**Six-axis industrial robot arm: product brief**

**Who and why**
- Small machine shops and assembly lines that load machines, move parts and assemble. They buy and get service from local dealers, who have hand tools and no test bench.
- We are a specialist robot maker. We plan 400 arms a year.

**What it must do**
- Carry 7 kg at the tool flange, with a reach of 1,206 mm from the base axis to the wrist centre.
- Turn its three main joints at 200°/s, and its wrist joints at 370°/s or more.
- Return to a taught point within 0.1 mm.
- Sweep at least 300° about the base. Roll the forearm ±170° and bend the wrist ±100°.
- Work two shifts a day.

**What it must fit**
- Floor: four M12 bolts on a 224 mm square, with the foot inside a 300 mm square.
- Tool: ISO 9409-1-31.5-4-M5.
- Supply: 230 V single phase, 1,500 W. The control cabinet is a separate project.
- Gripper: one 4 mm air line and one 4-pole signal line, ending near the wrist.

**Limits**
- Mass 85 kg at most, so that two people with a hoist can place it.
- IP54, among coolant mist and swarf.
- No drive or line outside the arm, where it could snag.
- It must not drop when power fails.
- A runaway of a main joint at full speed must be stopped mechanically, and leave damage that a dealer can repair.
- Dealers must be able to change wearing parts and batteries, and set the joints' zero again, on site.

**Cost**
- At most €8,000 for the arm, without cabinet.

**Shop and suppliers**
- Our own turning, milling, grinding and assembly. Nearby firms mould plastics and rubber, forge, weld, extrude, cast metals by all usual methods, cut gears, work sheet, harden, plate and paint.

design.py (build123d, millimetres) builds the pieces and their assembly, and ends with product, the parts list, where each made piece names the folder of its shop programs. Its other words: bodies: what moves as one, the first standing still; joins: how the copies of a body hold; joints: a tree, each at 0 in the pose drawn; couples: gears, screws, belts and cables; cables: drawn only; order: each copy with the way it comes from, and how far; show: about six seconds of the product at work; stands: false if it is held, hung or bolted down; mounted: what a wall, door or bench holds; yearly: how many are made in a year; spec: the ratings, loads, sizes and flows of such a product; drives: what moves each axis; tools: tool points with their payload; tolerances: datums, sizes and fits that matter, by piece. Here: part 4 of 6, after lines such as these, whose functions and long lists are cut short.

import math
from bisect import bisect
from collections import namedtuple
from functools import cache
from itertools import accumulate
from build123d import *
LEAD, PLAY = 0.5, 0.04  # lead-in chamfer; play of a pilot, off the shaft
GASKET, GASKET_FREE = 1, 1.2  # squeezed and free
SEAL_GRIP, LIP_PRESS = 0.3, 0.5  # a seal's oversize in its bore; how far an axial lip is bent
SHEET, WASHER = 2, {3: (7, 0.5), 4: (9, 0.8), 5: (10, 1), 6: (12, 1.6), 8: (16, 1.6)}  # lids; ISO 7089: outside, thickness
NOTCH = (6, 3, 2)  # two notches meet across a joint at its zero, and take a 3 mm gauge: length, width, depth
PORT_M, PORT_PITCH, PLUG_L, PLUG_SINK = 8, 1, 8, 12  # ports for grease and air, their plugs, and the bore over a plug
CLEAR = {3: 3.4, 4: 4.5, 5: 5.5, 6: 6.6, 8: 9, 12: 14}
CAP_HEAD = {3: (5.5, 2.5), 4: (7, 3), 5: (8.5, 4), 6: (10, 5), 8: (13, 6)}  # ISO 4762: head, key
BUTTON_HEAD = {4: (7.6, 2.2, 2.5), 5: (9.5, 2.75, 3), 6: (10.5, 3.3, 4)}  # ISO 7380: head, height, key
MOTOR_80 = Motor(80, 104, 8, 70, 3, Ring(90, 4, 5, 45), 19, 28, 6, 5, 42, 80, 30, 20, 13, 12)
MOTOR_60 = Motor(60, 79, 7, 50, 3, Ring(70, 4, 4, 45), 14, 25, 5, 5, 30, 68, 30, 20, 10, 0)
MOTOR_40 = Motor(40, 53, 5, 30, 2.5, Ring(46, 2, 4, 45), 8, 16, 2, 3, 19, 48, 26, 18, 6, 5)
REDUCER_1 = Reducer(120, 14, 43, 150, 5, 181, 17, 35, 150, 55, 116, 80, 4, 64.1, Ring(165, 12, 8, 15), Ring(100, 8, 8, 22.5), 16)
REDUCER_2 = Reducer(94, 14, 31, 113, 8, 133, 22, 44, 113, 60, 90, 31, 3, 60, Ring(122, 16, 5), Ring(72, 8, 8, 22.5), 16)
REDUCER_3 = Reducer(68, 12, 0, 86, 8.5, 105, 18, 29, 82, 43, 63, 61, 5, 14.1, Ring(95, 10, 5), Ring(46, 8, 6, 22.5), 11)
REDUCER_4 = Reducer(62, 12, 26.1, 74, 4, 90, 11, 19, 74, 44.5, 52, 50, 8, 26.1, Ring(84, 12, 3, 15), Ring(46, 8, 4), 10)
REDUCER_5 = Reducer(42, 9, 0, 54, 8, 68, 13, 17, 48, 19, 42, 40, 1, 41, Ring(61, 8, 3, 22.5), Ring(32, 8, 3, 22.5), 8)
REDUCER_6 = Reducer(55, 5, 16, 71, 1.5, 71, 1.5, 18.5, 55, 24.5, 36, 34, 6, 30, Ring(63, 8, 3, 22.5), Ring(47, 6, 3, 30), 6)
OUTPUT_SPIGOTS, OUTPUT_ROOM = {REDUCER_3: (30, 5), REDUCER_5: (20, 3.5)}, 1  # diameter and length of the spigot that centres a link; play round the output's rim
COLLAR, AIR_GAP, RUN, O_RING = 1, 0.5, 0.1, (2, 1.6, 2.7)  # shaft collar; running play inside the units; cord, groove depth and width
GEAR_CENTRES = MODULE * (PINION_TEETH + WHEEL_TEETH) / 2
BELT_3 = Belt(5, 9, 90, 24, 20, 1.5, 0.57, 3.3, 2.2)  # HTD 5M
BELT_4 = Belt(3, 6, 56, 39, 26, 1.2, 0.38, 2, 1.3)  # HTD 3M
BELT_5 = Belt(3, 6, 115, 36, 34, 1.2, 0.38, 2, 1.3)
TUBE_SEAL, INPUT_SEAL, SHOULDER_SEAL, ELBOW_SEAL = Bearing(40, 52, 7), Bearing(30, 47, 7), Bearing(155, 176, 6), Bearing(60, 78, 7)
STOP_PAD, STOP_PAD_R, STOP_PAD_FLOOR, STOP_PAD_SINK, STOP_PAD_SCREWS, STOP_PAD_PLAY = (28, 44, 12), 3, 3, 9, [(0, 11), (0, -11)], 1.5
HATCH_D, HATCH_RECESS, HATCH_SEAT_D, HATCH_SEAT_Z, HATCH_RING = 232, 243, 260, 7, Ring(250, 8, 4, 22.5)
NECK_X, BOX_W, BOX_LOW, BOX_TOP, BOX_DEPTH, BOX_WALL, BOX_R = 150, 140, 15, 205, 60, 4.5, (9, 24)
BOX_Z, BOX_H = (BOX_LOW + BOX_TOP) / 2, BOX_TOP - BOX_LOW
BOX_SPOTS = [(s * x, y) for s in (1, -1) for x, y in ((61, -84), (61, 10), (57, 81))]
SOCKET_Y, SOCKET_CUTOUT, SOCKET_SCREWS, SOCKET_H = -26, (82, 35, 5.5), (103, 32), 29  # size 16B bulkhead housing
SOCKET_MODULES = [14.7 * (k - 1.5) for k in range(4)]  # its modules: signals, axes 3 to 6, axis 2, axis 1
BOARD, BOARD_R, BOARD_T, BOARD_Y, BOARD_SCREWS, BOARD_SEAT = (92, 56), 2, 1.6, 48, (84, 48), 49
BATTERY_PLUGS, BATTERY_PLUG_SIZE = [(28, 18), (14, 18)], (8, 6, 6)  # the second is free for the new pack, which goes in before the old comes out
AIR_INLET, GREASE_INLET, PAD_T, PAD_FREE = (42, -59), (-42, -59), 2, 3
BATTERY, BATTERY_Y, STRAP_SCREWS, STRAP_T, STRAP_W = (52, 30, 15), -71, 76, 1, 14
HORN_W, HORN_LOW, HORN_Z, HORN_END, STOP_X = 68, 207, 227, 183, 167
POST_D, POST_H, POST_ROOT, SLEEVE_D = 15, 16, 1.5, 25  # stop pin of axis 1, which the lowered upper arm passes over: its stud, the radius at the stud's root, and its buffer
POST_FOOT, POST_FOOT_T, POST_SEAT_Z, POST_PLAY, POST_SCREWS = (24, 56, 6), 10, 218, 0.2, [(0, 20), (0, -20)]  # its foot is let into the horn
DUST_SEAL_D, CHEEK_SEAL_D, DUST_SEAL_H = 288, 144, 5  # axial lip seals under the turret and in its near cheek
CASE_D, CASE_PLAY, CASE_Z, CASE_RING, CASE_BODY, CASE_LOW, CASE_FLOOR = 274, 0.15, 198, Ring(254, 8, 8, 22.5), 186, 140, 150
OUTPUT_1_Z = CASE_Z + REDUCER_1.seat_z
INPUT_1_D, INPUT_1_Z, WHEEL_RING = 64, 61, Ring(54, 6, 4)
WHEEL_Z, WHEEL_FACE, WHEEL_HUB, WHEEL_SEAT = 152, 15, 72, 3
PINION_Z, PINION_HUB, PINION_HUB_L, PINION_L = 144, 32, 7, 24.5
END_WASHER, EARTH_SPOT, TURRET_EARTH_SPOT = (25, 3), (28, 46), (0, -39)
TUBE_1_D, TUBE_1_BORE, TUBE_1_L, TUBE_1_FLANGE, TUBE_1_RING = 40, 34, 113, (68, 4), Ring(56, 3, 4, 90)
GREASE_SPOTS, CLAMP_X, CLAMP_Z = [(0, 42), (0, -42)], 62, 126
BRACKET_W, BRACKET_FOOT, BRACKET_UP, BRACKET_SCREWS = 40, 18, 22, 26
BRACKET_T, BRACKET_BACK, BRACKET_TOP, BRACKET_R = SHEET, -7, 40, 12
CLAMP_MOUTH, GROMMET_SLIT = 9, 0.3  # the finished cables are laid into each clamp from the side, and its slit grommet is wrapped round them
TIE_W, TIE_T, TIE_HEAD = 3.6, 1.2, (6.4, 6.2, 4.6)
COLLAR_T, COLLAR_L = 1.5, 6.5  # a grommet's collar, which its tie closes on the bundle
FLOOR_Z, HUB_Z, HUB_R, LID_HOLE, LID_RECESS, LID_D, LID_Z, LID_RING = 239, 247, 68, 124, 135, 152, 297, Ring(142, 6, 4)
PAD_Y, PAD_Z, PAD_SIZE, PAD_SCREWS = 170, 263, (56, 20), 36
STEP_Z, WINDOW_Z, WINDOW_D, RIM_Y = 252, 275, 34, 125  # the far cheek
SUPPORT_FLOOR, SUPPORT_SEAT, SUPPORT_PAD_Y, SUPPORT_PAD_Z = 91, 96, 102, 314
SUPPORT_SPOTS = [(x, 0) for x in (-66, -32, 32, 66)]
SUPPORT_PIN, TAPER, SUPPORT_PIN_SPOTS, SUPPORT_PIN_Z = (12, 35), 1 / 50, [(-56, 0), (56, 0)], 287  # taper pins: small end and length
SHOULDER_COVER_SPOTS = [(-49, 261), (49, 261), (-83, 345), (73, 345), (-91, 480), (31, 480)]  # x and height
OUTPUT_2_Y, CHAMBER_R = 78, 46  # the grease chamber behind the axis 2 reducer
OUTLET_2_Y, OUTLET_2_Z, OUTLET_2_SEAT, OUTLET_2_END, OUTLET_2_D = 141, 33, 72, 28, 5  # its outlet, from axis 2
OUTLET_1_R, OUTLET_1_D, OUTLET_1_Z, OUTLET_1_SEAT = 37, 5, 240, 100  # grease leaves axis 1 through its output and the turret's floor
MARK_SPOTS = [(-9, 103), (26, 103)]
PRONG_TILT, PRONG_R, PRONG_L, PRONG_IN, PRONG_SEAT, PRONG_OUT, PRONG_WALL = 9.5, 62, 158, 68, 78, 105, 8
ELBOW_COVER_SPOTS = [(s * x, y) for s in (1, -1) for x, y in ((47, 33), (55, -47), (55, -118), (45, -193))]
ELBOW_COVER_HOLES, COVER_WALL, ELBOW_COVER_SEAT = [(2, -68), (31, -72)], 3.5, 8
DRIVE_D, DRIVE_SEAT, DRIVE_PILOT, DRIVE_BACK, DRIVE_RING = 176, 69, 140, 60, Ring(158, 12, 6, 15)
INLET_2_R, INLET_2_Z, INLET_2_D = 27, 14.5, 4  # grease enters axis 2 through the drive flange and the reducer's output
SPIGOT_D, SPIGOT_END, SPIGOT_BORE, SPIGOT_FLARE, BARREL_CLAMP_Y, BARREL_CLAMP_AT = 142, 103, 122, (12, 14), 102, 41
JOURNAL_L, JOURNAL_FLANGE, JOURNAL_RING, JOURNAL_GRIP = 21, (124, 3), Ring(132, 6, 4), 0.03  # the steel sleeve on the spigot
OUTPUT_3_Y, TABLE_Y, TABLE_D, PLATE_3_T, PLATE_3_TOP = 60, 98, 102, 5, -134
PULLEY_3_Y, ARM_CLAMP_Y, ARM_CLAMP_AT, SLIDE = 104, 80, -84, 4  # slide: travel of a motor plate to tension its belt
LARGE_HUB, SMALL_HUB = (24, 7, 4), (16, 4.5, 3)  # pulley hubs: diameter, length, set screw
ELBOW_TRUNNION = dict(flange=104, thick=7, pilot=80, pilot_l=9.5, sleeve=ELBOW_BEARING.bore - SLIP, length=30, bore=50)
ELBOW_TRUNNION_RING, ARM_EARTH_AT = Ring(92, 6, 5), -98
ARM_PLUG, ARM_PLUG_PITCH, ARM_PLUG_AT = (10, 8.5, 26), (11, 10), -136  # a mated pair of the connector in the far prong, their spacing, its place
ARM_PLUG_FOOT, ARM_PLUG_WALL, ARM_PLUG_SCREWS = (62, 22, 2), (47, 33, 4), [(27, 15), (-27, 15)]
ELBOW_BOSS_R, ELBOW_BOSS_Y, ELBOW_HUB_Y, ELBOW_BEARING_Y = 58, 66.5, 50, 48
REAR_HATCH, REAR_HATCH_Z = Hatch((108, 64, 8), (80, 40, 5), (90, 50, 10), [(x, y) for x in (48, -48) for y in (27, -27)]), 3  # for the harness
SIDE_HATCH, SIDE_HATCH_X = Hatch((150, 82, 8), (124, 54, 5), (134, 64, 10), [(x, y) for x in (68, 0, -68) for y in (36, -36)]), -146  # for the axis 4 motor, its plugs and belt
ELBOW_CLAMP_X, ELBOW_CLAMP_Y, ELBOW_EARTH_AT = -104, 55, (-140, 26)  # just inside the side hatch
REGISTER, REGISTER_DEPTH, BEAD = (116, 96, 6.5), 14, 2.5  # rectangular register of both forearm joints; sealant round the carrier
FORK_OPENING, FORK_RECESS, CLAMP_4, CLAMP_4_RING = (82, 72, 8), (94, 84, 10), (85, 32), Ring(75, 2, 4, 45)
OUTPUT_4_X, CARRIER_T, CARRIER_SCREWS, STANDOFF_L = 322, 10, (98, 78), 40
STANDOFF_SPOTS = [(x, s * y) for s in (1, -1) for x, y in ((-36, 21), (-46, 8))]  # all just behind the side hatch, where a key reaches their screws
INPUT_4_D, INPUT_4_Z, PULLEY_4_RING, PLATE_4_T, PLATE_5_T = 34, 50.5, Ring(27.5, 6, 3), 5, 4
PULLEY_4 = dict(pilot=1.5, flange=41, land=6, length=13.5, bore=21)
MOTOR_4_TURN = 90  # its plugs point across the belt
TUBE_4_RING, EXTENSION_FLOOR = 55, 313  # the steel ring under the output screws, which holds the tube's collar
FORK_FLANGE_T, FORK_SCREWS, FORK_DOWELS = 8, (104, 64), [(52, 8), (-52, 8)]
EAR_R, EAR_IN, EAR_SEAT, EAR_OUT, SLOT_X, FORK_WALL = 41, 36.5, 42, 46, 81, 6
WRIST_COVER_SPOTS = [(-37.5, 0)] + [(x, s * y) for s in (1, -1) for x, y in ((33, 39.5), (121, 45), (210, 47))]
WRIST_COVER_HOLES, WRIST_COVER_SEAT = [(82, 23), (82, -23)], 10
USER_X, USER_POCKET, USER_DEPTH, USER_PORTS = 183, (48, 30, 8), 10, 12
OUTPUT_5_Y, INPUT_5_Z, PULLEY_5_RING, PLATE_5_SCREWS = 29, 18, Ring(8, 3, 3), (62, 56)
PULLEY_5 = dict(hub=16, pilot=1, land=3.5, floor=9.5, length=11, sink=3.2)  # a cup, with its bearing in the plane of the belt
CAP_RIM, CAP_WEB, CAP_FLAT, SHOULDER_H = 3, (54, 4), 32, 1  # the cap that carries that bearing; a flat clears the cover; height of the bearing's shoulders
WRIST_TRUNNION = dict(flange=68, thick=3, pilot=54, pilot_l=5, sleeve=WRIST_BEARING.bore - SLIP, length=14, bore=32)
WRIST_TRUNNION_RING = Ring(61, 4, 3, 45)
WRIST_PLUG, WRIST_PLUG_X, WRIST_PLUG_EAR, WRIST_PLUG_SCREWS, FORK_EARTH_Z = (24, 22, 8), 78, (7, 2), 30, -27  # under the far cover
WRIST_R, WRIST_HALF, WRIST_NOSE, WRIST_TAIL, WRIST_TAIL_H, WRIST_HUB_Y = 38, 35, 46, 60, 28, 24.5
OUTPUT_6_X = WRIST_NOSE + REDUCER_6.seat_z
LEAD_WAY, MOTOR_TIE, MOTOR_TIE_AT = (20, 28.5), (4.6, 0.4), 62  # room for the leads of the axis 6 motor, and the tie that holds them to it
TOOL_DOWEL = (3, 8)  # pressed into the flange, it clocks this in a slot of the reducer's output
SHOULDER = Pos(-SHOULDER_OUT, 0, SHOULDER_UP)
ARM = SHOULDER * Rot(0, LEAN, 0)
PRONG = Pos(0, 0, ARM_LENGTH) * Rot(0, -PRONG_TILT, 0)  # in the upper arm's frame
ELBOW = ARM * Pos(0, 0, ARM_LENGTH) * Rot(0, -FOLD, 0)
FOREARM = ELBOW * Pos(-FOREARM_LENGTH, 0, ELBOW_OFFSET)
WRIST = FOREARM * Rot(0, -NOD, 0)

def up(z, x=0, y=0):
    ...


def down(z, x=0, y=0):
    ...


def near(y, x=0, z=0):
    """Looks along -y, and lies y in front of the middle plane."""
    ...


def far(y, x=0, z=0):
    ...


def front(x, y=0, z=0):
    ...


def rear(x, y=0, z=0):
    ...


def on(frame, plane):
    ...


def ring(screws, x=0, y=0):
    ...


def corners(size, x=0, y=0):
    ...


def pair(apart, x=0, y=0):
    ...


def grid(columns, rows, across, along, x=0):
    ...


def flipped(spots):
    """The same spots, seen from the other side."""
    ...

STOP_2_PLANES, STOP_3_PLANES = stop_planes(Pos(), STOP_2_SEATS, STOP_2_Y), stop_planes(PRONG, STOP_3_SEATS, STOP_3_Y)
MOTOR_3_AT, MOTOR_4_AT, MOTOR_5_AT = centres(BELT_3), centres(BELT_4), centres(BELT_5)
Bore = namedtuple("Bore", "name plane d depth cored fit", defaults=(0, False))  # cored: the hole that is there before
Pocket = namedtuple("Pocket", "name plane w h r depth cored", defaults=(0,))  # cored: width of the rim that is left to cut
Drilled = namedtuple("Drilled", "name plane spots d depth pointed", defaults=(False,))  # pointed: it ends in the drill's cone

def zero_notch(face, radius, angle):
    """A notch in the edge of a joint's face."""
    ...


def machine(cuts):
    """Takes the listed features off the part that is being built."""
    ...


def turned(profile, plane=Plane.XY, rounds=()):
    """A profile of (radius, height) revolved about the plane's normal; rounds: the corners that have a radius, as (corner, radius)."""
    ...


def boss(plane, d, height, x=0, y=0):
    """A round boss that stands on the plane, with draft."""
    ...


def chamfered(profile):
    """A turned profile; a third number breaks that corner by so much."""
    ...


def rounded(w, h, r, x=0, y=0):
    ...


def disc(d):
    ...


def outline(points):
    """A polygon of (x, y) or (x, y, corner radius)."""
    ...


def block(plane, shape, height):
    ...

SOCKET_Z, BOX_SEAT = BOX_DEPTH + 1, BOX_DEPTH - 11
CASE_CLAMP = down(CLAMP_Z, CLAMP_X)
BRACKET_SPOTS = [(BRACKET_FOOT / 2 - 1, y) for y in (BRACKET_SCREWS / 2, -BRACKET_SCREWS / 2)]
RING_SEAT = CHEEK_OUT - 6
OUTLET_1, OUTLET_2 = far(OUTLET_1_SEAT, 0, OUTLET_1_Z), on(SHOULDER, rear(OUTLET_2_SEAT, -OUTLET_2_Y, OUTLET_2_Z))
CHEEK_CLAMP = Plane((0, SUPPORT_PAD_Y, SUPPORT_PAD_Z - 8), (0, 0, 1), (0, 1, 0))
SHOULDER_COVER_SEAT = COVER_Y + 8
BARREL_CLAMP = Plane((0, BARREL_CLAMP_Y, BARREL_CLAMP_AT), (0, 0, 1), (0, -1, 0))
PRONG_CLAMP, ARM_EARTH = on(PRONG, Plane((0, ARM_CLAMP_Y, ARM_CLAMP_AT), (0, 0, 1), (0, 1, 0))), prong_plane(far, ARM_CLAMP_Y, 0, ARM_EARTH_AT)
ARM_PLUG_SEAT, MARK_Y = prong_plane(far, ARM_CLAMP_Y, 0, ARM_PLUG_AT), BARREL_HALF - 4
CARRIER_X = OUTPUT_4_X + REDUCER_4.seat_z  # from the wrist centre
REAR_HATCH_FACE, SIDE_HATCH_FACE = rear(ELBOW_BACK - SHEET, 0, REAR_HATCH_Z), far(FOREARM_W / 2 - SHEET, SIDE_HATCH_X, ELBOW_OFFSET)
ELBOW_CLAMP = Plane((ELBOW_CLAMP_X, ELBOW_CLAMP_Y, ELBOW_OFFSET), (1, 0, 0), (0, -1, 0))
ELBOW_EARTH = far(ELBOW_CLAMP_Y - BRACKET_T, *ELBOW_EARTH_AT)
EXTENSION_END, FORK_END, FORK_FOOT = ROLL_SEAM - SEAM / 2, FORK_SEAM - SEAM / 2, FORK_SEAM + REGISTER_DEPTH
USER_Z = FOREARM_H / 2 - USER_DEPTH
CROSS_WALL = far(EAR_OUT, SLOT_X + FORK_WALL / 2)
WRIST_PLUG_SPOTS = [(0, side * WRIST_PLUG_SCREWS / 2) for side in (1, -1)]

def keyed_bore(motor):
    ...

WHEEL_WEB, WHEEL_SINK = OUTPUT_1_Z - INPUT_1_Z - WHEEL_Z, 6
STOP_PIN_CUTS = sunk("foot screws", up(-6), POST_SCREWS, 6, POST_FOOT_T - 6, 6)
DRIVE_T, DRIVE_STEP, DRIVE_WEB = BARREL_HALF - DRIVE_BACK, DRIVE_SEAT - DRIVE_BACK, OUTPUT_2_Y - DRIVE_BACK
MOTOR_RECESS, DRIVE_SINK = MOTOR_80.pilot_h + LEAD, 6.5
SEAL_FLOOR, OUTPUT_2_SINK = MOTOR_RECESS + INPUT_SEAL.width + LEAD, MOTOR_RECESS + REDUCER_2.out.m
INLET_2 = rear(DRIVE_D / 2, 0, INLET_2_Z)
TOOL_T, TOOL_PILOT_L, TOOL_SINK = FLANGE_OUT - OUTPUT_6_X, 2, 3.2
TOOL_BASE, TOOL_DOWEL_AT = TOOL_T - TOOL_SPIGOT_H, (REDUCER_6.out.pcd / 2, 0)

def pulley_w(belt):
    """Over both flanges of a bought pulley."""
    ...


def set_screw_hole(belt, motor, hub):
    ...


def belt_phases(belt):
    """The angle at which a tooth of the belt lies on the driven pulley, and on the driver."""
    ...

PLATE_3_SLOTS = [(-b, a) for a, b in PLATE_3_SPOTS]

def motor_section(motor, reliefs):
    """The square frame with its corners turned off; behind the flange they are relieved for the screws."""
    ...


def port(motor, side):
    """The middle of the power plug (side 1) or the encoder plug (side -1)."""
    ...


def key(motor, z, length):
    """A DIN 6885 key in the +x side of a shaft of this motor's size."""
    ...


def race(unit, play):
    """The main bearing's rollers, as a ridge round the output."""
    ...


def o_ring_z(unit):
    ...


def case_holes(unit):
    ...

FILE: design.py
NOSE_SINK, SEALED = 3.5, (REDUCER_1, REDUCER_2, REDUCER_6)
# The axis 6 unit is ordered with a dowel slot and a zero notch, which runs from the wrist body's along its far flank and across its face to the tool flange's
NOSE_NOTCHES = [zero_notch(up(-REDUCER_6.nose_z), REDUCER_6.flange_d / 2, 180)._replace(w=REDUCER_6.flange_d - REDUCER_6.out_d - 1),
                zero_notch(front(-REDUCER_6.flange_d / 2, 0, -REDUCER_6.seat_z / 2), 0, 90)._replace(w=REDUCER_6.seat_z + NOTCH[0])]


def make_reducer_case(unit):
    nose, tail, floor, (_, deep, wide) = (unit.nose_d - PLAY) / 2, (unit.tail_d - PLAY) / 2, unit.back - unit.tail_z, O_RING
    front_part = [(nose, -unit.nose_z, LEAD), (nose, -unit.flange_z)] if unit.nose_z < unit.flange_z else []
    groove = [(tail - a * deep, o_ring_z(unit) + b * wide / 2) for a, b in ((0, 1), (1, 1), (1, -1), (0, -1))] if unit in SEALED else []
    inner = [*race(unit, RUN / 2), (unit.cup_d / 2 + AIR_GAP, -unit.nose_z - 6 - RUN / 2), (unit.cup_d / 2 + AIR_GAP, floor), (unit.back_bore / 2, floor), (unit.back_bore / 2, -unit.tail_z)]
    with BuildPart() as case:
        add(turned(chamfered([(inner[0][0], -unit.nose_z), *front_part, (unit.flange_d / 2, -unit.flange_z, LEAD), (unit.flange_d / 2, -unit.seat_z), (tail, -unit.seat_z), *groove,
                              (tail, -unit.tail_z, LEAD), *inner[::-1]])))
        machine(case_holes(unit) + NOSE_NOTCHES * (unit is REDUCER_6))
    return case.part


def output_holes(unit):
    return Drilled("tapped", up(0), ring(unit.out), unit.out.m, unit.thread)


OUTPUT_EXTRAS = {REDUCER_1: [Drilled("grease way", up(0), [(0, OUTLET_1_R)], OUTLET_1_D, REDUCER_1.out_t)],
                 REDUCER_2: [Drilled("grease way", up(0), [(-INLET_2_R, 0)], OUTLET_2_D, REDUCER_2.tail_z)],  # past a crankshaft's bearings and the discs
                 REDUCER_6: [Pocket("dowel slot", up(0, *TOOL_DOWEL_AT), TOOL_DOWEL[0] + 1, TOOL_DOWEL[0] + PLAY, (TOOL_DOWEL[0] + PLAY) / 2, TOOL_DOWEL[1] / 2 + LEAD)]}


def make_reducer_output(unit):
    end, bore = unit.back - unit.tail_z + AIR_GAP, unit.out_bore / 2
    with BuildPart() as output:
        add(turned(chamfered([(bore, 0), ((unit.out_d - PLAY) / 2, 0, LEAD), *race(unit, 0), (unit.cup_d / 2 - PLAY, -unit.nose_z - 6), (unit.cup_d / 2 - PLAY, end), (unit.cup_bore / 2, end),
                              (unit.cup_bore / 2, -unit.out_t), *([(bore, -unit.out_t)] if unit.cup_bore > unit.out_bore else [])])))
        if unit in OUTPUT_SPIGOTS:
            d, length = OUTPUT_SPIGOTS[unit]
            add(turned(chamfered([(0, 0), ((d - PLAY / 2) / 2, 0), ((d - PLAY / 2) / 2, length, LEAD), (0, length)])))
        machine([output_holes(unit), *OUTPUT_EXTRAS.get(unit, ())])
    return output.part


def make_reducer_o_ring(unit):
    cord, deep, _ = O_RING
    with BuildPart() as seal:
        with Locations((0, 0, o_ring_z(unit))):
            Torus((unit.tail_d - PLAY) / 2 - deep + cord / 2, cord / 2)
    return seal.part


def make_o_ring(bore):
    with BuildPart() as seal:
        Torus((bore + O_RING[0]) / 2, O_RING[0] / 2)
    return seal.part


def generator(unit, bore, shaft, end, wide, hub=0):
    """A reducer's input: a shaft that ends at depth end, with the wave generator or the eccentric on it."""
    r, cam, low, top = (shaft - PLAY) / 2, (unit.cup_bore - RUN) / 2, unit.back - unit.tail_z + RUN, -unit.out_t - RUN
    neck = [((hub - PLAY) / 2, -end, 0.3), ((hub - PLAY) / 2, -unit.tail_z - AIR_GAP), (r, -unit.tail_z - AIR_GAP)] if hub else [(r, -end, 0.3)]
    return turned(chamfered([(bore / 2, -end), *neck, (r, low), (cam, low), (cam, low + wide), (r + 2, low + wide), (r + 2, top), (bore / 2, top)]))


INPUT_HOLES = {axis: Drilled("tapped", down(-z), ring(screws), screws.m, depth)
               for axis, z, screws, depth in ((1, INPUT_1_Z, WHEEL_RING, 8), (4, INPUT_4_Z, PULLEY_4_RING, 5.2), (5, INPUT_5_Z - PULLEY_5["pilot"], PULLEY_5_RING, 7.9))}


def make_axis_1_reducer_input():
    with BuildPart() as shaft:
        add(generator(REDUCER_1, REDUCER_1.out_bore, INPUT_1_D, INPUT_1_Z, 24))
        machine([INPUT_HOLES[1]])
    return shaft.part


INPUT_2_TOP, INPUT_2_NECK, INPUT_2_END, INPUT_2_GEAR = DRIVE_WEB - MOTOR_80.pilot_h - COLLAR, -18, -56, 16


def make_axis_2_reducer_input():
    sleeve, gear, hole = INPUT_SEAL.bore / 2, INPUT_2_GEAR / 2, CLEAR[MOTOR_80.end_m] / 2
    with BuildPart() as shaft:
        add(turned(chamfered([(hole, INPUT_2_TOP), (sleeve, INPUT_2_TOP, 1.5), (sleeve, INPUT_2_NECK, 2), (gear, INPUT_2_NECK), (gear, INPUT_2_END, 1), (hole, INPUT_2_END)])))
        extrude(Pos(0, 0, INPUT_2_TOP) * keyed_bore(MOTOR_80), MOTOR_80.pilot_h - MOTOR_80.shaft_l, mode=Mode.SUBTRACT)
    return shaft.part

INPUT_3_END = PULLEY_3_Y + pulley_w(BELT_3) + LARGE_HUB[1] - OUTPUT_3_Y


def make_axis_3_reducer_input():
    with BuildPart() as shaft:
        add(generator(REDUCER_3, 0, MOTOR_60.shaft, INPUT_3_END, 12))
        add(key(MOTOR_60, 9.5 - INPUT_3_END, 16))
    return shaft.part


def make_axis_4_reducer_input():
    with BuildPart() as shaft:
        add(generator(REDUCER_4, PULLEY_4["bore"], 26, INPUT_4_Z, 8, INPUT_4_D))
        machine([INPUT_HOLES[4]])
    return shaft.part


def make_axis_5_reducer_input():
    hub, cam, top = 12, (REDUCER_5.cup_bore - RUN) / 2, -REDUCER_5.out_t - RUN
    with BuildPart() as shaft:
        add(turned([(0, -INPUT_5_Z), (cam, -INPUT_5_Z), (cam, 6 - INPUT_5_Z), (hub, 6 - INPUT_5_Z), (hub, top), (0, top)]))
        machine([Bore("pilot of the pulley", down(-INPUT_5_Z), PULLEY_5["hub"], PULLEY_5["pilot"]), INPUT_HOLES[5]])
    return shaft.part


INPUT_6_END = REDUCER_6.tail_z - MOTOR_40.pilot_h - COLLAR
INPUT_6_NOSE = REDUCER_6.tail_z - MOTOR_40.shaft_l - 2


def make_axis_6_reducer_input():
    hub, cam, low = 7, (REDUCER_6.cup_bore - RUN) / 2, REDUCER_6.back - REDUCER_6.tail_z + AIR_GAP
    hole = CLEAR[MOTOR_40.end_m] / 2
    with BuildPart() as shaft:
        add(turned([(hole, -INPUT_6_END), (hub, -INPUT_6_END), (hub, low), (cam, low), (cam, low + 7), (hub, low + 7), (hub, -INPUT_6_NOSE), (hole, -INPUT_6_NOSE)]))
        extrude(Pos(0, 0, -INPUT_6_END) * keyed_bore(MOTOR_40), MOTOR_40.shaft_l - MOTOR_40.pilot_h - COLLAR + 0.5, mode=Mode.SUBTRACT)
    return shaft.part


# ================================================================ Other bought parts
def make_bearing_ring(size, side):
    """The outer (side 1) or inner (side -1) ring of a thin ball bearing that stands on z = 0."""
    pitch, ball = (size.bore + size.od) / 4, (size.od - size.bore) / 4
    seat = pitch + side * ball
    with BuildPart() as bearing:
        with BuildSketch(Plane.XZ):
            with Locations(((seat + pitch + side * 0.3 * ball) / 2, size.width / 2)):
                Rectangle(0.7 * ball, size.width)
            chamfer(vertices(), 0.04 * size.width)
            with Locations((pitch, size.width / 2)):
                Circle(0.52 * ball, mode=Mode.SUBTRACT) if side > 0 else Circle(0.5 * ball)
        revolve(axis=Axis.Z)
    return bearing.part


def make_shaft_seal(size):
    """The air side lies on z = 0; the lip is drawn as it presses on the shaft."""
    r, room, w = size.bore / 2, (size.od + SEAL_GRIP - size.bore) / 2, size.width
    case = [(0.93, 0), (1, 0.1), (1, 0.9), (0.93, 1), (0.76, 1), (0.72, 0.95), (0.72, 0.28)]
    lip = [(0.3, 0.28), (0.25, 0.42), (0.38, 0.6), (0.38, 0.88), (0.23, 0.95), (-0.04, 0.72), (0.2, 0.28), (0.22, 0)]
    with BuildPart() as seal:
        add(turned([(r + a * room, b * w) for a, b in case] + [(r + a * w, b * w) for a, b in lip]))
    return seal.part


def make_dust_seal(d, gap):
    r, top = (d + SEAL_GRIP) / 2, DUST_SEAL_H + gap + LIP_PRESS
    with BuildPart() as seal:
        add(turned([(r - 4, 0), (r, 0), (r, 3), (r - 2.5, 3), (r - 0.5, top), (r - 1.7, top), (r - 4, 3)]))
    return seal.part


def make_carrier_sealant():
    with BuildPart() as bead:
        extrude(rounded(*REGISTER), BEAD)
        loft([Pos(0, 0, z) * rounded(REGISTER[0] - 2 * wide, REGISTER[1] - 2 * wide, REGISTER[2] - wide) for z, wide in ((0, BEAD), (BEAD, LEAD))], mode=Mode.SUBTRACT)
    return bead.part


def make_stop_sleeve():
    bore = (POST_D - SEAL_GRIP) / 2
    with BuildPart() as sleeve:
        add(turned(chamfered([(bore, 0, POST_ROOT), (SLEEVE_D / 2, 0), (SLEEVE_D / 2, POST_H, 1), (bore, POST_H)])))
    return sleeve.part


def make_grommet(size):
    bore, hole, out, top, low = size.bore / 2, (size.hole + SEAL_GRIP) / 2, size.od / 2, size.flange, -SHEET - size.flange
    collar = [(bore, top + COLLAR_L, LEAD), (bore + COLLAR_T, top + COLLAR_L), (bore + COLLAR_T, top)]
    with BuildPart() as grommet:
        add(turned(chamfered([*collar, (out, top, 0.8), (out, 0), (hole, 0), (hole, -SHEET), (out, -SHEET), (out, low, 0.8), (bore, low, LEAD)])))
        Box(size.od, GROMMET_SLIT, size.od, align=(Align.MAX, Align.CENTER, Align.CENTER), mode=Mode.SUBTRACT)
    return grommet.part


def make_cable_tie(size):
    """Closed round the collar of a grommet of that size; it stands on z = 0."""
    r, (length, wide, high) = size.bore / 2 + COLLAR_T, TIE_HEAD
    with BuildPart() as tie:
        add(turned([(r, 0), (r + TIE_T, 0), (r + TIE_T, TIE_W), (r, TIE_W)]))
        extrude(rounded(high, length, 1, r + high / 2), wide)
    return tie.part


def make_motor_tie():
    """Closed round the axis 6 motor and its two leads; it stands on z = 0."""
    (wide, thick), half, leads = MOTOR_TIE, MOTOR_40.frame / 2, port(MOTOR_40, 1) + Vector(LEAD_D, LEAD_D) / 2
    corner = math.sqrt((MOTOR_40.diagonal / 2) ** 2 - half ** 2)
    with BuildSketch() as inside:
        add([motor_section(MOTOR_40, False), outline([(0, -corner), (half, -corner), (leads.X, -leads.Y), (leads.X, leads.Y), (half, corner), (0, corner)])])
    with BuildPart() as tie:
        with BuildSketch():
            add(inside.sketch)
            offset(amount=thick)
            add(inside.sketch, mode=Mode.SUBTRACT)
        extrude(amount=wide)
        extrude(rounded(8, 2, 0.5, 0, half + 1), wide)
    return tie.part


def make_wrist_connector():
    (length, wide, high), (ear, thick) = WRIST_PLUG, WRIST_PLUG_EAR
    x = CROSS_WALL.origin.X - WRIST_PLUG_X
    with BuildPart() as connector:
        with BuildSketch():
            SlotCenterToCenter(WRIST_PLUG_SCREWS, ear, 90)
        extrude(amount=thick)
        extrude([rounded(length, wide / 2 - LEAD, 1, x, side * wide / 4).face() for side in (1, -1)], high)
        machine([Drilled("screws", up(thick), WRIST_PLUG_SPOTS, CLEAR[3], thick)])
    return connector.part


ARM_PLUG_SPOTS = [(a * ARM_PLUG_PITCH[0] / 2, BRACKET_UP + b * ARM_PLUG_PITCH[1] / 2) for a, b in ((1, 1), (3, 1), (3, -1), (1, -1), (-1, -1), (-3, -1), (-3, 1), (-1, 1))]


def make_arm_connector():
    (wide, high, length), (foot_w, foot_l, foot_t), (wall_w, wall_h, wall_t) = ARM_PLUG, ARM_PLUG_FOOT, ARM_PLUG_WALL
    with BuildPart() as connector:
        extrude(rounded(foot_w, foot_l, 3, 0, (foot_l - wall_t) / 2), foot_t)
        extrude(rounded(wall_w, wall_t, 1), wall_h)
        with BuildSketch(near(0)), Locations(*ARM_PLUG_SPOTS):
            RectangleRounded(wide, high, 1.5)
        extrude(amount=length / 2, both=True)
        machine([Drilled("screws", up(foot_t), ARM_PLUG_SCREWS, CLEAR[4], foot_t)])
    return connector.part


def hexagon(across, plane, height):
    with BuildPart() as prism:
        with BuildSketch(plane):
            RegularPolygon(across / 2, 6, major_radius=False)
        extrude(amount=height)
    return prism.part


SOCKET_FLANGE, SOCKET_BODY, SOCKET_INSERT, SOCKET_BACK = (113, 43, 4.5), (93, 43, 5), (78, 27, 2), 8


def make_base_connector():
    w, h, thick = SOCKET_FLANGE
    with BuildPart() as connector:
        extrude(rounded(w, h, 5), thick)
        extrude(rounded(*SOCKET_BODY), SOCKET_H)
        add(block(down(SOCKET_H), rounded(SOCKET_BODY[0] - 7, SOCKET_BODY[1] - 7, 3), SOCKET_H - thick), mode=Mode.SUBTRACT)
        add(block(up(-SOCKET_BACK), rounded(*SOCKET_INSERT), SOCKET_BACK + SOCKET_H - 4))
        add([boss(side(h / 2 - 1, x, 17), 6, 4) for side in (near, far) for x in (-30, 30)])  # pegs for the hood's levers
        face, (signals, small, *large) = up(SOCKET_H - 4), SOCKET_MODULES
        add([block(face.reverse(), rounded(LEAD, SOCKET_INSERT[1] + 2, 0.2, x), 2) for x in (1.5 * signals - 0.5 * small, *[x + (small - signals) / 2 for x in SOCKET_MODULES])], mode=Mode.SUBTRACT)
        machine([Drilled("screws", up(thick), corners(SOCKET_SCREWS), CLEAR[4], thick), Drilled("4 A contacts", face, grid(4, 5, 2.6, 4, signals), 1.4, 6),
                 Drilled("10 A contacts", face, grid(3, 4, 4, 5.6, small) + [spot for x in large for spot in grid(1, 4, 0, 5.6, x + 4)], 2.4, 6),
                 Drilled("40 A contacts", face, [spot for x in large for spot in grid(1, 3, 0, 8, x - 2.5)], 5, 6)])
    return connector.part


PORT_THREAD, UNION_TAIL, UNION_H = 7, 12, 14


def make_air_union():
    with BuildPart() as union:
        add(turned([(1.25, -4), (2, -4), (2, -UNION_TAIL), (3.4, -UNION_TAIL), (3.4, -PORT_THREAD), (4, -PORT_THREAD), (4, 0), (4.5, 0), (4.5, 7), (3, 7), (3, 8), (4.5, 8), (4.5, 9), (2, 9), (2, 1), (1.25, 1)]))
        add(hexagon(10, up(0), 3) - block(up(0), disc(8), 3))
    return union.part


def make_grease_nipple():  # DIN 71412 head
    with BuildPart() as nipple:
        add(turned([(1.25, -UNION_TAIL), (2, -UNION_TAIL), (2, -PORT_THREAD), (4, -PORT_THREAD), (4, 0), (4, 3), (2.4, 5), (2.4, 6.5), (3.25, 8), (2, 10), (1.25, 10)]))
        add(hexagon(10, up(0), 3) - block(up(0), disc(7), 3))
    return nipple.part


def make_grease_union():
    with BuildPart() as union:
        add(turned([(2, -PORT_THREAD), (4, -PORT_THREAD), (4, 0), (5.5, 0), (5.5, UNION_H - 2), (4, UNION_H - 2), (4, UNION_H - 1), (5.5, UNION_H - 1), (5.5, UNION_H), (3, UNION_H), (3, 2), (2, 2)]))
        add(hexagon(12, up(0), 4) - block(up(0), disc(8), 4))
    return union.part


def make_user_socket():  # M8, A-coded
    with BuildPart() as socket:
        add(turned([(0, -PORT_THREAD), (4, -PORT_THREAD), (4, 0), (5, 0), (5, 9), (4, 9), (4, 4), (2.8, 4), (2.8, 8.5), (0, 8.5)]))
        add(hexagon(11, up(0), 3))
        machine([Drilled("contacts", up(8.5), corners((2.4, 2.4)), 1, 4)])
    return socket.part


def make_battery():
    length, width, thick = BATTERY
    with BuildPart() as pack:
        extrude(rear(0, 0, thick / 2).location * rounded(width, thick, 4), length / 2, both=True)
    return pack.part


def make_battery_plug():
    width, high, height = BATTERY_PLUG_SIZE
    with BuildPart() as header:
        extrude(rounded(width, high, 1), height)
    return header.part


LUG_T, LUG_L = 0.8, 14


def make_earth_terminal():
    with BuildPart() as lug:
        with BuildSketch():
            Circle(4)
            Rectangle(LUG_L / 2 + 1, 3, align=(Align.MIN, Align.CENTER))
            Circle(2.15, mode=Mode.SUBTRACT)
        extrude(amount=LUG_T)
        add(block(rear(LUG_L / 2, 0, 2), disc(4), LUG_L / 2))
    return lug.part


STANDOFF_STUD, STANDOFF_HOLE = 8, Drilled("tapped", up(STANDOFF_L), [(0, 0)], 4, 10)


def make_standoff():
    with BuildPart() as standoff:
        add(hexagon(7, up(0), STANDOFF_L))
        Cylinder(2, STANDOFF_STUD, align=(Align.CENTER, Align.CENTER, Align.MAX))
        machine([STANDOFF_HOLE])
    return standoff.part


def make_washer(m, outside, thick):
    with BuildPart() as washer:
        with BuildSketch():
            Circle(outside / 2)
            Circle(m / 2 + 0.15, mode=Mode.SUBTRACT)
        extrude(amount=thick)
    return washer.part


SUPPORT_PIN_THREAD = Drilled("tapped", up(SUPPORT_PIN[1]), [(0, 0)], 8, 12)


def make_support_pin():  # ISO 8736; it stands on its small end
    d, length = SUPPORT_PIN
    with BuildPart() as pin:
        Cone(d / 2, (d + length * TAPER) / 2, length, align=(Align.CENTER, Align.CENTER, Align.MIN))
        machine([SUPPORT_PIN_THREAD])
    return pin.part


def make_dowel(d, length):  # ISO 2338 and ISO 8734
    with BuildPart() as dowel:
        Cylinder(d / 2, length, align=(Align.CENTER, Align.CENTER, Align.MIN))
        chamfer(dowel.edges().filter_by(GeomType.CIRCLE), d / 10)
    return dowel.part


CAP, BUTTON, GRUB, PLUG = "ISO4762", "ISO7380", "ISO4026", "DIN906"


@cache
def make_screw(kind, m, length):
    with BuildPart() as screw:
        Cylinder(m / 2, length, align=(Align.CENTER, Align.CENTER, Align.MAX))
        chamfer(screw.edges().group_by(Axis.Z)[0], 0.12 * m)
        top, socket = 0, m / 2
        if kind == CAP:
            (head, socket), top = CAP_HEAD[m], m
            add(turned(chamfered([(0, 0), (head / 2, 0), (head / 2, top, m / 10), (0, top)])))
        if kind == BUTTON:
            head, top, socket = BUTTON_HEAD[m]
            with BuildSketch(Plane.XZ):
                with BuildLine():
                    Polyline((0.65 * socket, top), (0, top), (0, 0), (head / 2, 0), (head / 2, 0.15 * top))
                    RadiusArc((head / 2, 0.15 * top), (0.65 * socket, top), -0.55 * head)
                make_face()
            revolve(axis=Axis.Z)
        add(hexagon(socket, down(top), 0.5 * (top or m)), mode=Mode.SUBTRACT)
    return screw.part


# ================================================================ Where the pieces stand
def at(plane, frame=Pos()):
    return frame * plane.location


def turn(angle):
    return Rot(0, 0, angle)


def seats(plane, spots):
    return [plane.location * Pos(x, y) for x, y in spots]


PRONGS, HALF_SQUEEZE = ARM * PRONG, (GASKET_FREE - GASKET) / 2
BOX = at(rear(NECK_X + GASKET, 0, BOX_Z))
BOARD_AT, STRAP_AT, SOCKET_AT = at(down(BOARD_SEAT, 0, BOARD_Y), BOX), at(down(BOARD_SEAT, 0, BATTERY_Y), BOX), at(up(SOCKET_Z, 0, SOCKET_Y), BOX)
EARTH_AT = [at(down(CASE_LOW)) * Pos(*EARTH_SPOT), at(up(HUB_Z, *TURRET_EARTH_SPOT)) * turn(-90), at(ARM_EARTH, ARM), at(ELBOW_EARTH, ELBOW),
            at(CROSS_WALL, FOREARM) * Pos(0, FORK_EARTH_Z) * turn(180)]
GREASE_UNION_AT, GREASE_NIPPLE_AT = at(down(CASE_LOW)) * Pos(*GREASE_SPOTS[0]), at(up(SOCKET_Z - 1.5, *GREASE_INLET), BOX)
UNION_AT = [at(up(SOCKET_Z - 1.5, *AIR_INLET), BOX), at(up(USER_Z, USER_X + USER_PORTS), FOREARM)]
USER_AT = at(up(USER_Z, USER_X - USER_PORTS), FOREARM)
# The harness is clamped on both sides of axes 1 to 4: gear case, cheek, barrel, prong, elbow and the fork's foot. The brackets in barrel and elbow hang from a ledge.
CLAMPS, HUNG = [at(CASE_CLAMP), at(CHEEK_CLAMP), at(BARREL_CLAMP, ARM), at(PRONG_CLAMP, ARM), at(ELBOW_CLAMP, ELBOW)], (False, False, True, False, True)
CLAMP_HEADS = [at(down(0) if hung else up(BRACKET_T), place) for place, hung in zip(CLAMPS, HUNG)]
COLLARS = [at(front(BRACKET_BACK, 0, BRACKET_UP) if hung else rear(BRACKET_BACK + BRACKET_T, 0, BRACKET_UP), place) for place, hung in zip(CLAMPS, HUNG)]
GROMMET_AT, ELBOW_GROMMET_AT = COLLARS[:3], COLLARS[3:]
FORK_CLAMP_AT = at(rear(FORK_FOOT - GASKET), FOREARM)
FOREARM_GROMMET_AT = at(down(0), FORK_CLAMP_AT)
REAR_HATCH_AT, SIDE_HATCH_AT, WRIST_PLUG_AT = at(REAR_HATCH_FACE, ELBOW), at(SIDE_HATCH_FACE, ELBOW), at(CROSS_WALL, FOREARM)
STOP_PAD_AT = [at(plane) for plane in STOP_2_PLANES] + [at(plane, ARM) for plane in STOP_3_PLANES]
IN_RECESS = Pos(0, 0, -GASKET - HALF_SQUEEZE)
ELBOW_SIDES = [at(side(PRONG_OUT + GASKET), PRONGS) for side in (near, far)]
WRIST_SIDES = [at(near(EAR_OUT + GASKET), FOREARM * Rot(angle, 0, 0)) for angle in (0, 180)]
DRIVE_AT, JOURNAL_AT, ARM_PLUG_PLACE = at(near(DRIVE_BACK), ARM), at(far(SPIGOT_END), ARM), at(ARM_PLUG_SEAT, ARM)
POST_AT, CAP_AT = at(up(POST_SEAT_Z + POST_FOOT_T, STOP_X)), at(near(OUTPUT_5_Y + REDUCER_5.seat_z), FOREARM)

# Each belt stage has its driven pulley on z, and its motor along +x
STAGE = {3: at(near(0), PRONGS) * turn(-90), 4: at(front(0), FOREARM), 5: at(near(0), FOREARM)}
BELTS = {3: BELT_3, 4: BELT_4, 5: BELT_5}
DRIVEN, DRIVER = ({axis: turn(belt_phases(belt)[k]) for axis, belt in BELTS.items()} for k in (0, 1))
MOTOR_4_X = CARRIER_X + CARRIER_T + STANDOFF_L + PLATE_4_T
SMALL_PULLEY_Z = {axis: plate - LEAD + SMALL_HUB[1] + pulley_w(BELTS[axis]) for axis, plate in ((4, PLATE_4_T), (5, PLATE_5_T))}  # a key reaches the set screw over the plate
MOTORS = {1: MOTOR_80, 2: MOTOR_80, 3: MOTOR_60, 4: MOTOR_40, 5: MOTOR_40, 6: MOTOR_40}
REDUCERS = {1: REDUCER_1, 2: REDUCER_2, 3: REDUCER_3, 4: REDUCER_4, 5: REDUCER_5, 6: REDUCER_6}
STATOR = {1: at(up(CASE_LOW, -GEAR_CENTRES)), 2: DRIVE_AT, 3: at(up(TABLE_Y, MOTOR_3_AT), STAGE[3]), 4: at(up(-MOTOR_4_X, MOTOR_4_AT), STAGE[4]) * turn(MOTOR_4_TURN),
          5: at(up(EAR_SEAT, MOTOR_5_AT), STAGE[5]), 6: at(front(REDUCER_6.tail_z - OUTPUT_6_X), WRIST) * turn(180)}
ROTOR = {**STATOR, 3: STATOR[3] * DRIVER[3], 4: STATOR[4] * turn(-MOTOR_4_TURN) * DRIVER[4], 5: STATOR[5] * DRIVER[5]}
OUTPUT = {1: at(up(OUTPUT_1_Z)), 2: at(far(-OUTPUT_2_Y), ARM), 3: at(far(-OUTPUT_3_Y), ELBOW), 4: at(front(OUTPUT_4_X), FOREARM), 5: at(far(-OUTPUT_5_Y), WRIST), 6: at(front(-OUTPUT_6_X), WRIST)}
CASE = {**OUTPUT, 2: at(far(-OUTPUT_2_Y), SHOULDER), 3: at(far(-OUTPUT_3_Y), PRONGS), 5: at(far(-OUTPUT_5_Y), FOREARM)}
INPUT = {1: OUTPUT[1], 2: at(down(DRIVE_WEB), DRIVE_AT), 3: at(down(OUTPUT_3_Y), STAGE[3] * DRIVEN[3]), 4: at(up(-OUTPUT_4_X), STAGE[4] * DRIVEN[4]),
         5: at(down(OUTPUT_5_Y), STAGE[5] * DRIVEN[5]), 6: OUTPUT[6] * turn(180)}
MOTOR_PULLEY = {3: at(up(PULLEY_3_Y - TABLE_Y), ROTOR[3]), **{axis: at(down(SMALL_PULLEY_Z[axis]), ROTOR[axis]) for axis in (4, 5)}}
REDUCER_PULLEY = {3: at(up(PULLEY_3_Y), STAGE[3] * DRIVEN[3]), 4: at(down(-INPUT_4_Z), INPUT[4]), 5: at(down(-INPUT_5_Z), INPUT[5])}
BELT_AT = {3: at(up(PULLEY_3_Y + pulley_w(BELT_3) / 2), STAGE[3]), 4: at(up(SMALL_PULLEY_Z[4] - pulley_w(BELT_4) / 2 - MOTOR_4_X), STAGE[4]),
           5: at(up(EAR_SEAT + SMALL_PULLEY_Z[5] - pulley_w(BELT_5) / 2), STAGE[5])}
PLATE_SEAT = {3: on(STAGE[3], up(TABLE_Y + PLATE_3_T)), 4: on(STAGE[4], down(-MOTOR_4_X)), 5: on(STAGE[5], up(EAR_SEAT + PLATE_5_T))}
PLATE_SPOTS = {3: PLATE_3_SLOTS, 4: STANDOFF_SPOTS, 5: corners(PLATE_5_SCREWS, MOTOR_5_AT)}
PINION_TOP = up(PINION_Z + PINION_L, -GEAR_CENTRES)
OUTPUT_SEATS = {1: up(HUB_Z), 3: on(ELBOW, far(-ELBOW_HUB_Y)), 5: on(WRIST, far(-WRIST_HUB_Y))}  # where output screws bear on a casting, through washers
FORK_DOWEL = (5, 12)

Screws = namedtuple("Screws", "kind m length seats")


def screws(kind, m, length, frame, plane, spots):
    return Screws(kind, m, length, seats(on(frame, plane), spots))


def ring_of(length, frame, plane, circle, kind=CAP):
    return screws(kind, circle.m, length, frame, plane, ring(circle))


def case_screws(axis, length):
    return ring_of(length, CASE[axis], up(-REDUCERS[axis].flange_z), REDUCERS[axis].case)


def motor_screws(axis, length):
    motor = MOTORS[axis]
    return screws(CAP, motor.screws.m, length, STATOR[axis], down(-motor.flange), flipped(ring(motor.screws)))


def plate_screws(axis, m, length):
    return screws(CAP, m, length, Pos(), PLATE_SEAT[axis].offset(WASHER[m][1]), PLATE_SPOTS[axis])


def output_screws(axis, length):
    circle = REDUCERS[axis].out
    return ring_of(length, Pos(), OUTPUT_SEATS[axis].offset(WASHER[circle.m][1]), circle)


def set_screw(frame, belt, motor, hub):
    hole = set_screw_hole(belt, motor, hub)
    return screws(GRUB, hole.d, hole.depth - 1, frame, hole.plane, hole.spots)


def on_each(frames, kind, m, length, plane, spots):
    return Screws(kind, m, length, [seat for frame in frames for seat in seats(on(frame, plane), spots)])


HERE, MIDDLE = Pos(), [(0, 0)]
# Cap screws are of class 12.9, button screws of class 10.9. Every screw goes in with thread locker, which also seals the threads that are tapped through.
# The screws of the cast covers squeeze a flat gasket by their torque: wrist 0.35, elbow 0.5, shoulder 1.4, rear box 2 N m.
# The reducers' outputs drive by friction. Their screws take 35 (M8), 15 (M6) and 1.8 N m (M3), which holds 1,560, 400 and 65 N m on axes 1, 3 and 5.
SCREWS = {
    "Gear wheel screw": ring_of(20, HERE, down(WHEEL_Z + WHEEL_SINK), WHEEL_RING),
    "Axis 1 case screw": case_screws(1, 30),
    "Pinion screw with thread lock": screws(BUTTON, MOTOR_80.end_m, 12, HERE, PINION_TOP.offset(END_WASHER[1]), MIDDLE),
    "Axis 1 motor screw": motor_screws(1, 16),
    "Grease plug": Screws(PLUG, PORT_M, PLUG_L, [at(down(CASE_LOW)) * Pos(*GREASE_SPOTS[1]), at(OUTLET_1), at(OUTLET_2), at(INLET_2.offset(-LEAD), DRIVE_AT)]),
    "Stop pin screw": screws(CAP, 6, 16, POST_AT, STOP_PIN_CUTS[1].plane, POST_SCREWS),
    "Earth screw": on_each(EARTH_AT, CAP, 4, 6, up(LUG_T), MIDDLE),
    "Bracket screw": on_each(CLAMP_HEADS, CAP, 4, 8, up(0), BRACKET_SPOTS),
    "Stop pad screw": on_each(STOP_PAD_AT, BUTTON, 4, 8, up(STOP_PAD_FLOOR), STOP_PAD_SCREWS),
    "Gear case screw": ring_of(30, HERE, up(CASE_Z), CASE_RING),
    "Turret screw": output_screws(1, 30),
    "Cable tube screw": ring_of(10, HERE, up(HUB_Z + TUBE_1_FLANGE[1]), TUBE_1_RING),
    "Lid screw": ring_of(8, HERE, up(LID_Z + SHEET), LID_RING, BUTTON),
    "Turret gauge screw": screws(BUTTON, 5, 8, HERE, near(PAD_Y, 0, PAD_Z), pair(PAD_SCREWS)),
    "Axis 2 output screw": ring_of(20, DRIVE_AT, down(OUTPUT_2_SINK), REDUCER_2.out),
    "Axis 2 motor screw": motor_screws(2, 16),
    "Axis 2 draw screw": screws(CAP, MOTOR_80.end_m, 55, INPUT[2], down(INPUT_2_END), MIDDLE),
    "Drive flange screw": ring_of(16, DRIVE_AT, up(DRIVE_T - DRIVE_SINK), DRIVE_RING),
    "Arm gauge screw": screws(BUTTON, 5, 6, ARM, near(MARK_Y), MARK_SPOTS),
    "Axis 2 case screw": ring_of(35, SHOULDER, near(RING_SEAT), REDUCER_2.case),
    "Sleeve screw": ring_of(12, JOURNAL_AT, up(JOURNAL_FLANGE[1]), JOURNAL_RING, BUTTON),
    "Support screw": screws(CAP, 8, 25, HERE, far(SUPPORT_SEAT, 0, WINDOW_Z), SUPPORT_SPOTS),
    "Axis 3 case screw": ring_of(20, CASE[3], down(-REDUCER_3.seat_z), REDUCER_3.case),
    "Axis 3 output screw": output_screws(3, 20),
    "Elbow trunnion screw": ring_of(16, PRONGS, far(PRONG_SEAT + ELBOW_TRUNNION["thick"]), ELBOW_TRUNNION_RING),
    "Arm connector screw": screws(CAP, 4, 8, ARM_PLUG_PLACE, up(ARM_PLUG_FOOT[2]), ARM_PLUG_SCREWS),
    "Axis 3 motor screw": motor_screws(3, 12),
    "Axis 3 plate screw": plate_screws(3, 5, 16),
    "Axis 3 motor set screw": set_screw(MOTOR_PULLEY[3], BELT_3, MOTOR_60, LARGE_HUB),
    "Axis 3 reducer set screw": set_screw(REDUCER_PULLEY[3], BELT_3, MOTOR_60, LARGE_HUB),
    "Axis 4 case screw": case_screws(4, 16),
    "Axis 4 pulley screw": ring_of(18, REDUCER_PULLEY[4], up(PULLEY_4["length"]), PULLEY_4_RING),
    "Axis 4 motor screw": motor_screws(4, 10),
    "Axis 4 set screw": set_screw(MOTOR_PULLEY[4], BELT_4, MOTOR_40, SMALL_HUB),
    "Axis 4 plate screw": plate_screws(4, 4, 12),
    "Carrier screw": screws(CAP, 6, 20, FOREARM, front(CARRIER_X), corners(CARRIER_SCREWS)),
    "Axis 4 output screw": ring_of(20, FOREARM, front(EXTENSION_FLOOR - SHEET), REDUCER_4.out),
    "Clamp plate screw": ring_of(8, FORK_CLAMP_AT, up(SHEET), CLAMP_4_RING),
    "Fork screw": screws(CAP, 5, 20, FOREARM, front(FORK_FOOT - FORK_FLANGE_T), corners(FORK_SCREWS)),
    "Axis 5 case screw": ring_of(12, CAP_AT, up(CAP_RIM), REDUCER_5.case),
    "Axis 5 output screw": output_screws(5, 12),
    "Wrist trunnion screw": ring_of(8, FOREARM, far(EAR_SEAT + WRIST_TRUNNION["thick"]), WRIST_TRUNNION_RING),
    "Axis 5 pulley screw": ring_of(16, REDUCER_PULLEY[5], up(PULLEY_5["length"] - PULLEY_5["sink"]), PULLEY_5_RING),

    "Axis 5 motor screw": motor_screws(5, 10),
    "Axis 5 set screw": set_screw(MOTOR_PULLEY[5], BELT_5, MOTOR_40, SMALL_HUB),
    "Axis 5 plate screw": plate_screws(5, 4, 10),
    "Axis 6 motor screw": motor_screws(6, 10),
    "Axis 6 draw screw": screws(CAP, MOTOR_40.end_m, 8, INPUT[6], up(-INPUT_6_NOSE), MIDDLE),
    "Axis 6 case screw": ring_of(20, CASE[6], up(-REDUCER_6.flange_z - NOSE_SINK), REDUCER_6.case),
    "Tool flange screw with thread lock": ring_of(6, OUTPUT[6], up(TOOL_BASE - TOOL_SINK), REDUCER_6.out),
    "Board screw": screws(CAP, 3, 6, BOARD_AT, up(BOARD_T), corners(BOARD_SCREWS)),
    "Strap screw": screws(CAP, 3, 6, STRAP_AT, up(STRAP_T), pair(STRAP_SCREWS)),
    "Connector screw": screws(CAP, 4, 10, SOCKET_AT, up(SOCKET_FLANGE[2]), corners(SOCKET_SCREWS)),
    "Rear box screw": screws(CAP, 5, 60, BOX, up(BOX_SEAT), BOX_SPOTS),
    "Bottom plate screw": ring_of(8, HERE, down(HATCH_SEAT_Z - SHEET), HATCH_RING, BUTTON),
    "Shoulder cover screw": screws(CAP, 4, 16, HERE, far(SHOULDER_COVER_SEAT), flipped(SHOULDER_COVER_SPOTS)),
    "Elbow cover screw": on_each(ELBOW_SIDES, CAP, 4, 16, up(ELBOW_COVER_SEAT), ELBOW_COVER_SPOTS),
    "Hatch screw": screws(BUTTON, 4, 8, REAR_HATCH_AT, up(SHEET), REAR_HATCH.screws),
    "Side hatch screw": screws(BUTTON, 4, 8, SIDE_HATCH_AT, up(SHEET), SIDE_HATCH.screws),
    "Wrist connector screw": screws(CAP, 3, 6, WRIST_PLUG_AT, up(WRIST_PLUG_EAR[1]), WRIST_PLUG_SPOTS),
    "Wrist cover screw": on_each(WRIST_SIDES, CAP, 3, 16, up(WRIST_COVER_SEAT), WRIST_COVER_SPOTS),
}


def fitted(name):
    kind, m, length, places = SCREWS[name]
    return [place * make_screw(kind, m, length) for place in places]


# ================================================================ Harness
# Between its ties the bundle has more than a metre of free length for each 360 degrees of twist, either way from the middle of a joint's range.
Way = namedtuple("Way", "body at heading")
X, Y, Z = Vector(1, 0, 0), Vector(0, 1, 0), Vector(0, 0, 1)


def ways(body, frame, *points):
    return [Way(body, (frame * Pos(spot)).position, ((frame * Pos(heading)).position - frame.position).normalized()) for spot, heading in points]


LOOP_R, TRUNK_Z, CHEEK_Y, PRONG_Y = 30, CLAMP_Z - BRACKET_UP, SUPPORT_PAD_Y + BRACKET_UP, ARM_CLAMP_Y + BRACKET_UP
BARREL_Y, ELBOW_Y, CHANNEL_Y = BARREL_CLAMP_Y - BRACKET_UP, ELBOW_CLAMP_Y - BRACKET_UP, EAR_OUT + WRIST_PLUG[2] / 2
SLACK_Z, DECK_LOOP_Z = TRUNK_Z - 2 * LOOP_R - 6, 271
# All that ends in the rear box makes one slack turn in the base, so that the box can be drawn back 150 mm and turned over, for the battery and the plugs.
SIDE_LOOP = ways("base", HERE, ((128, -28, 92), -X), ((70, -62, TRUNK_Z), (-1, -0.2, 0)), ((25, -68, TRUNK_Z), -X), ((-5, -66, 74), -Z), ((25, -58, 44), (1, 0.2, 0)),
                 ((72, -44, 44), (1, 0.3, 0)), ((100, -30, 72), (0, 0.1, 1)))
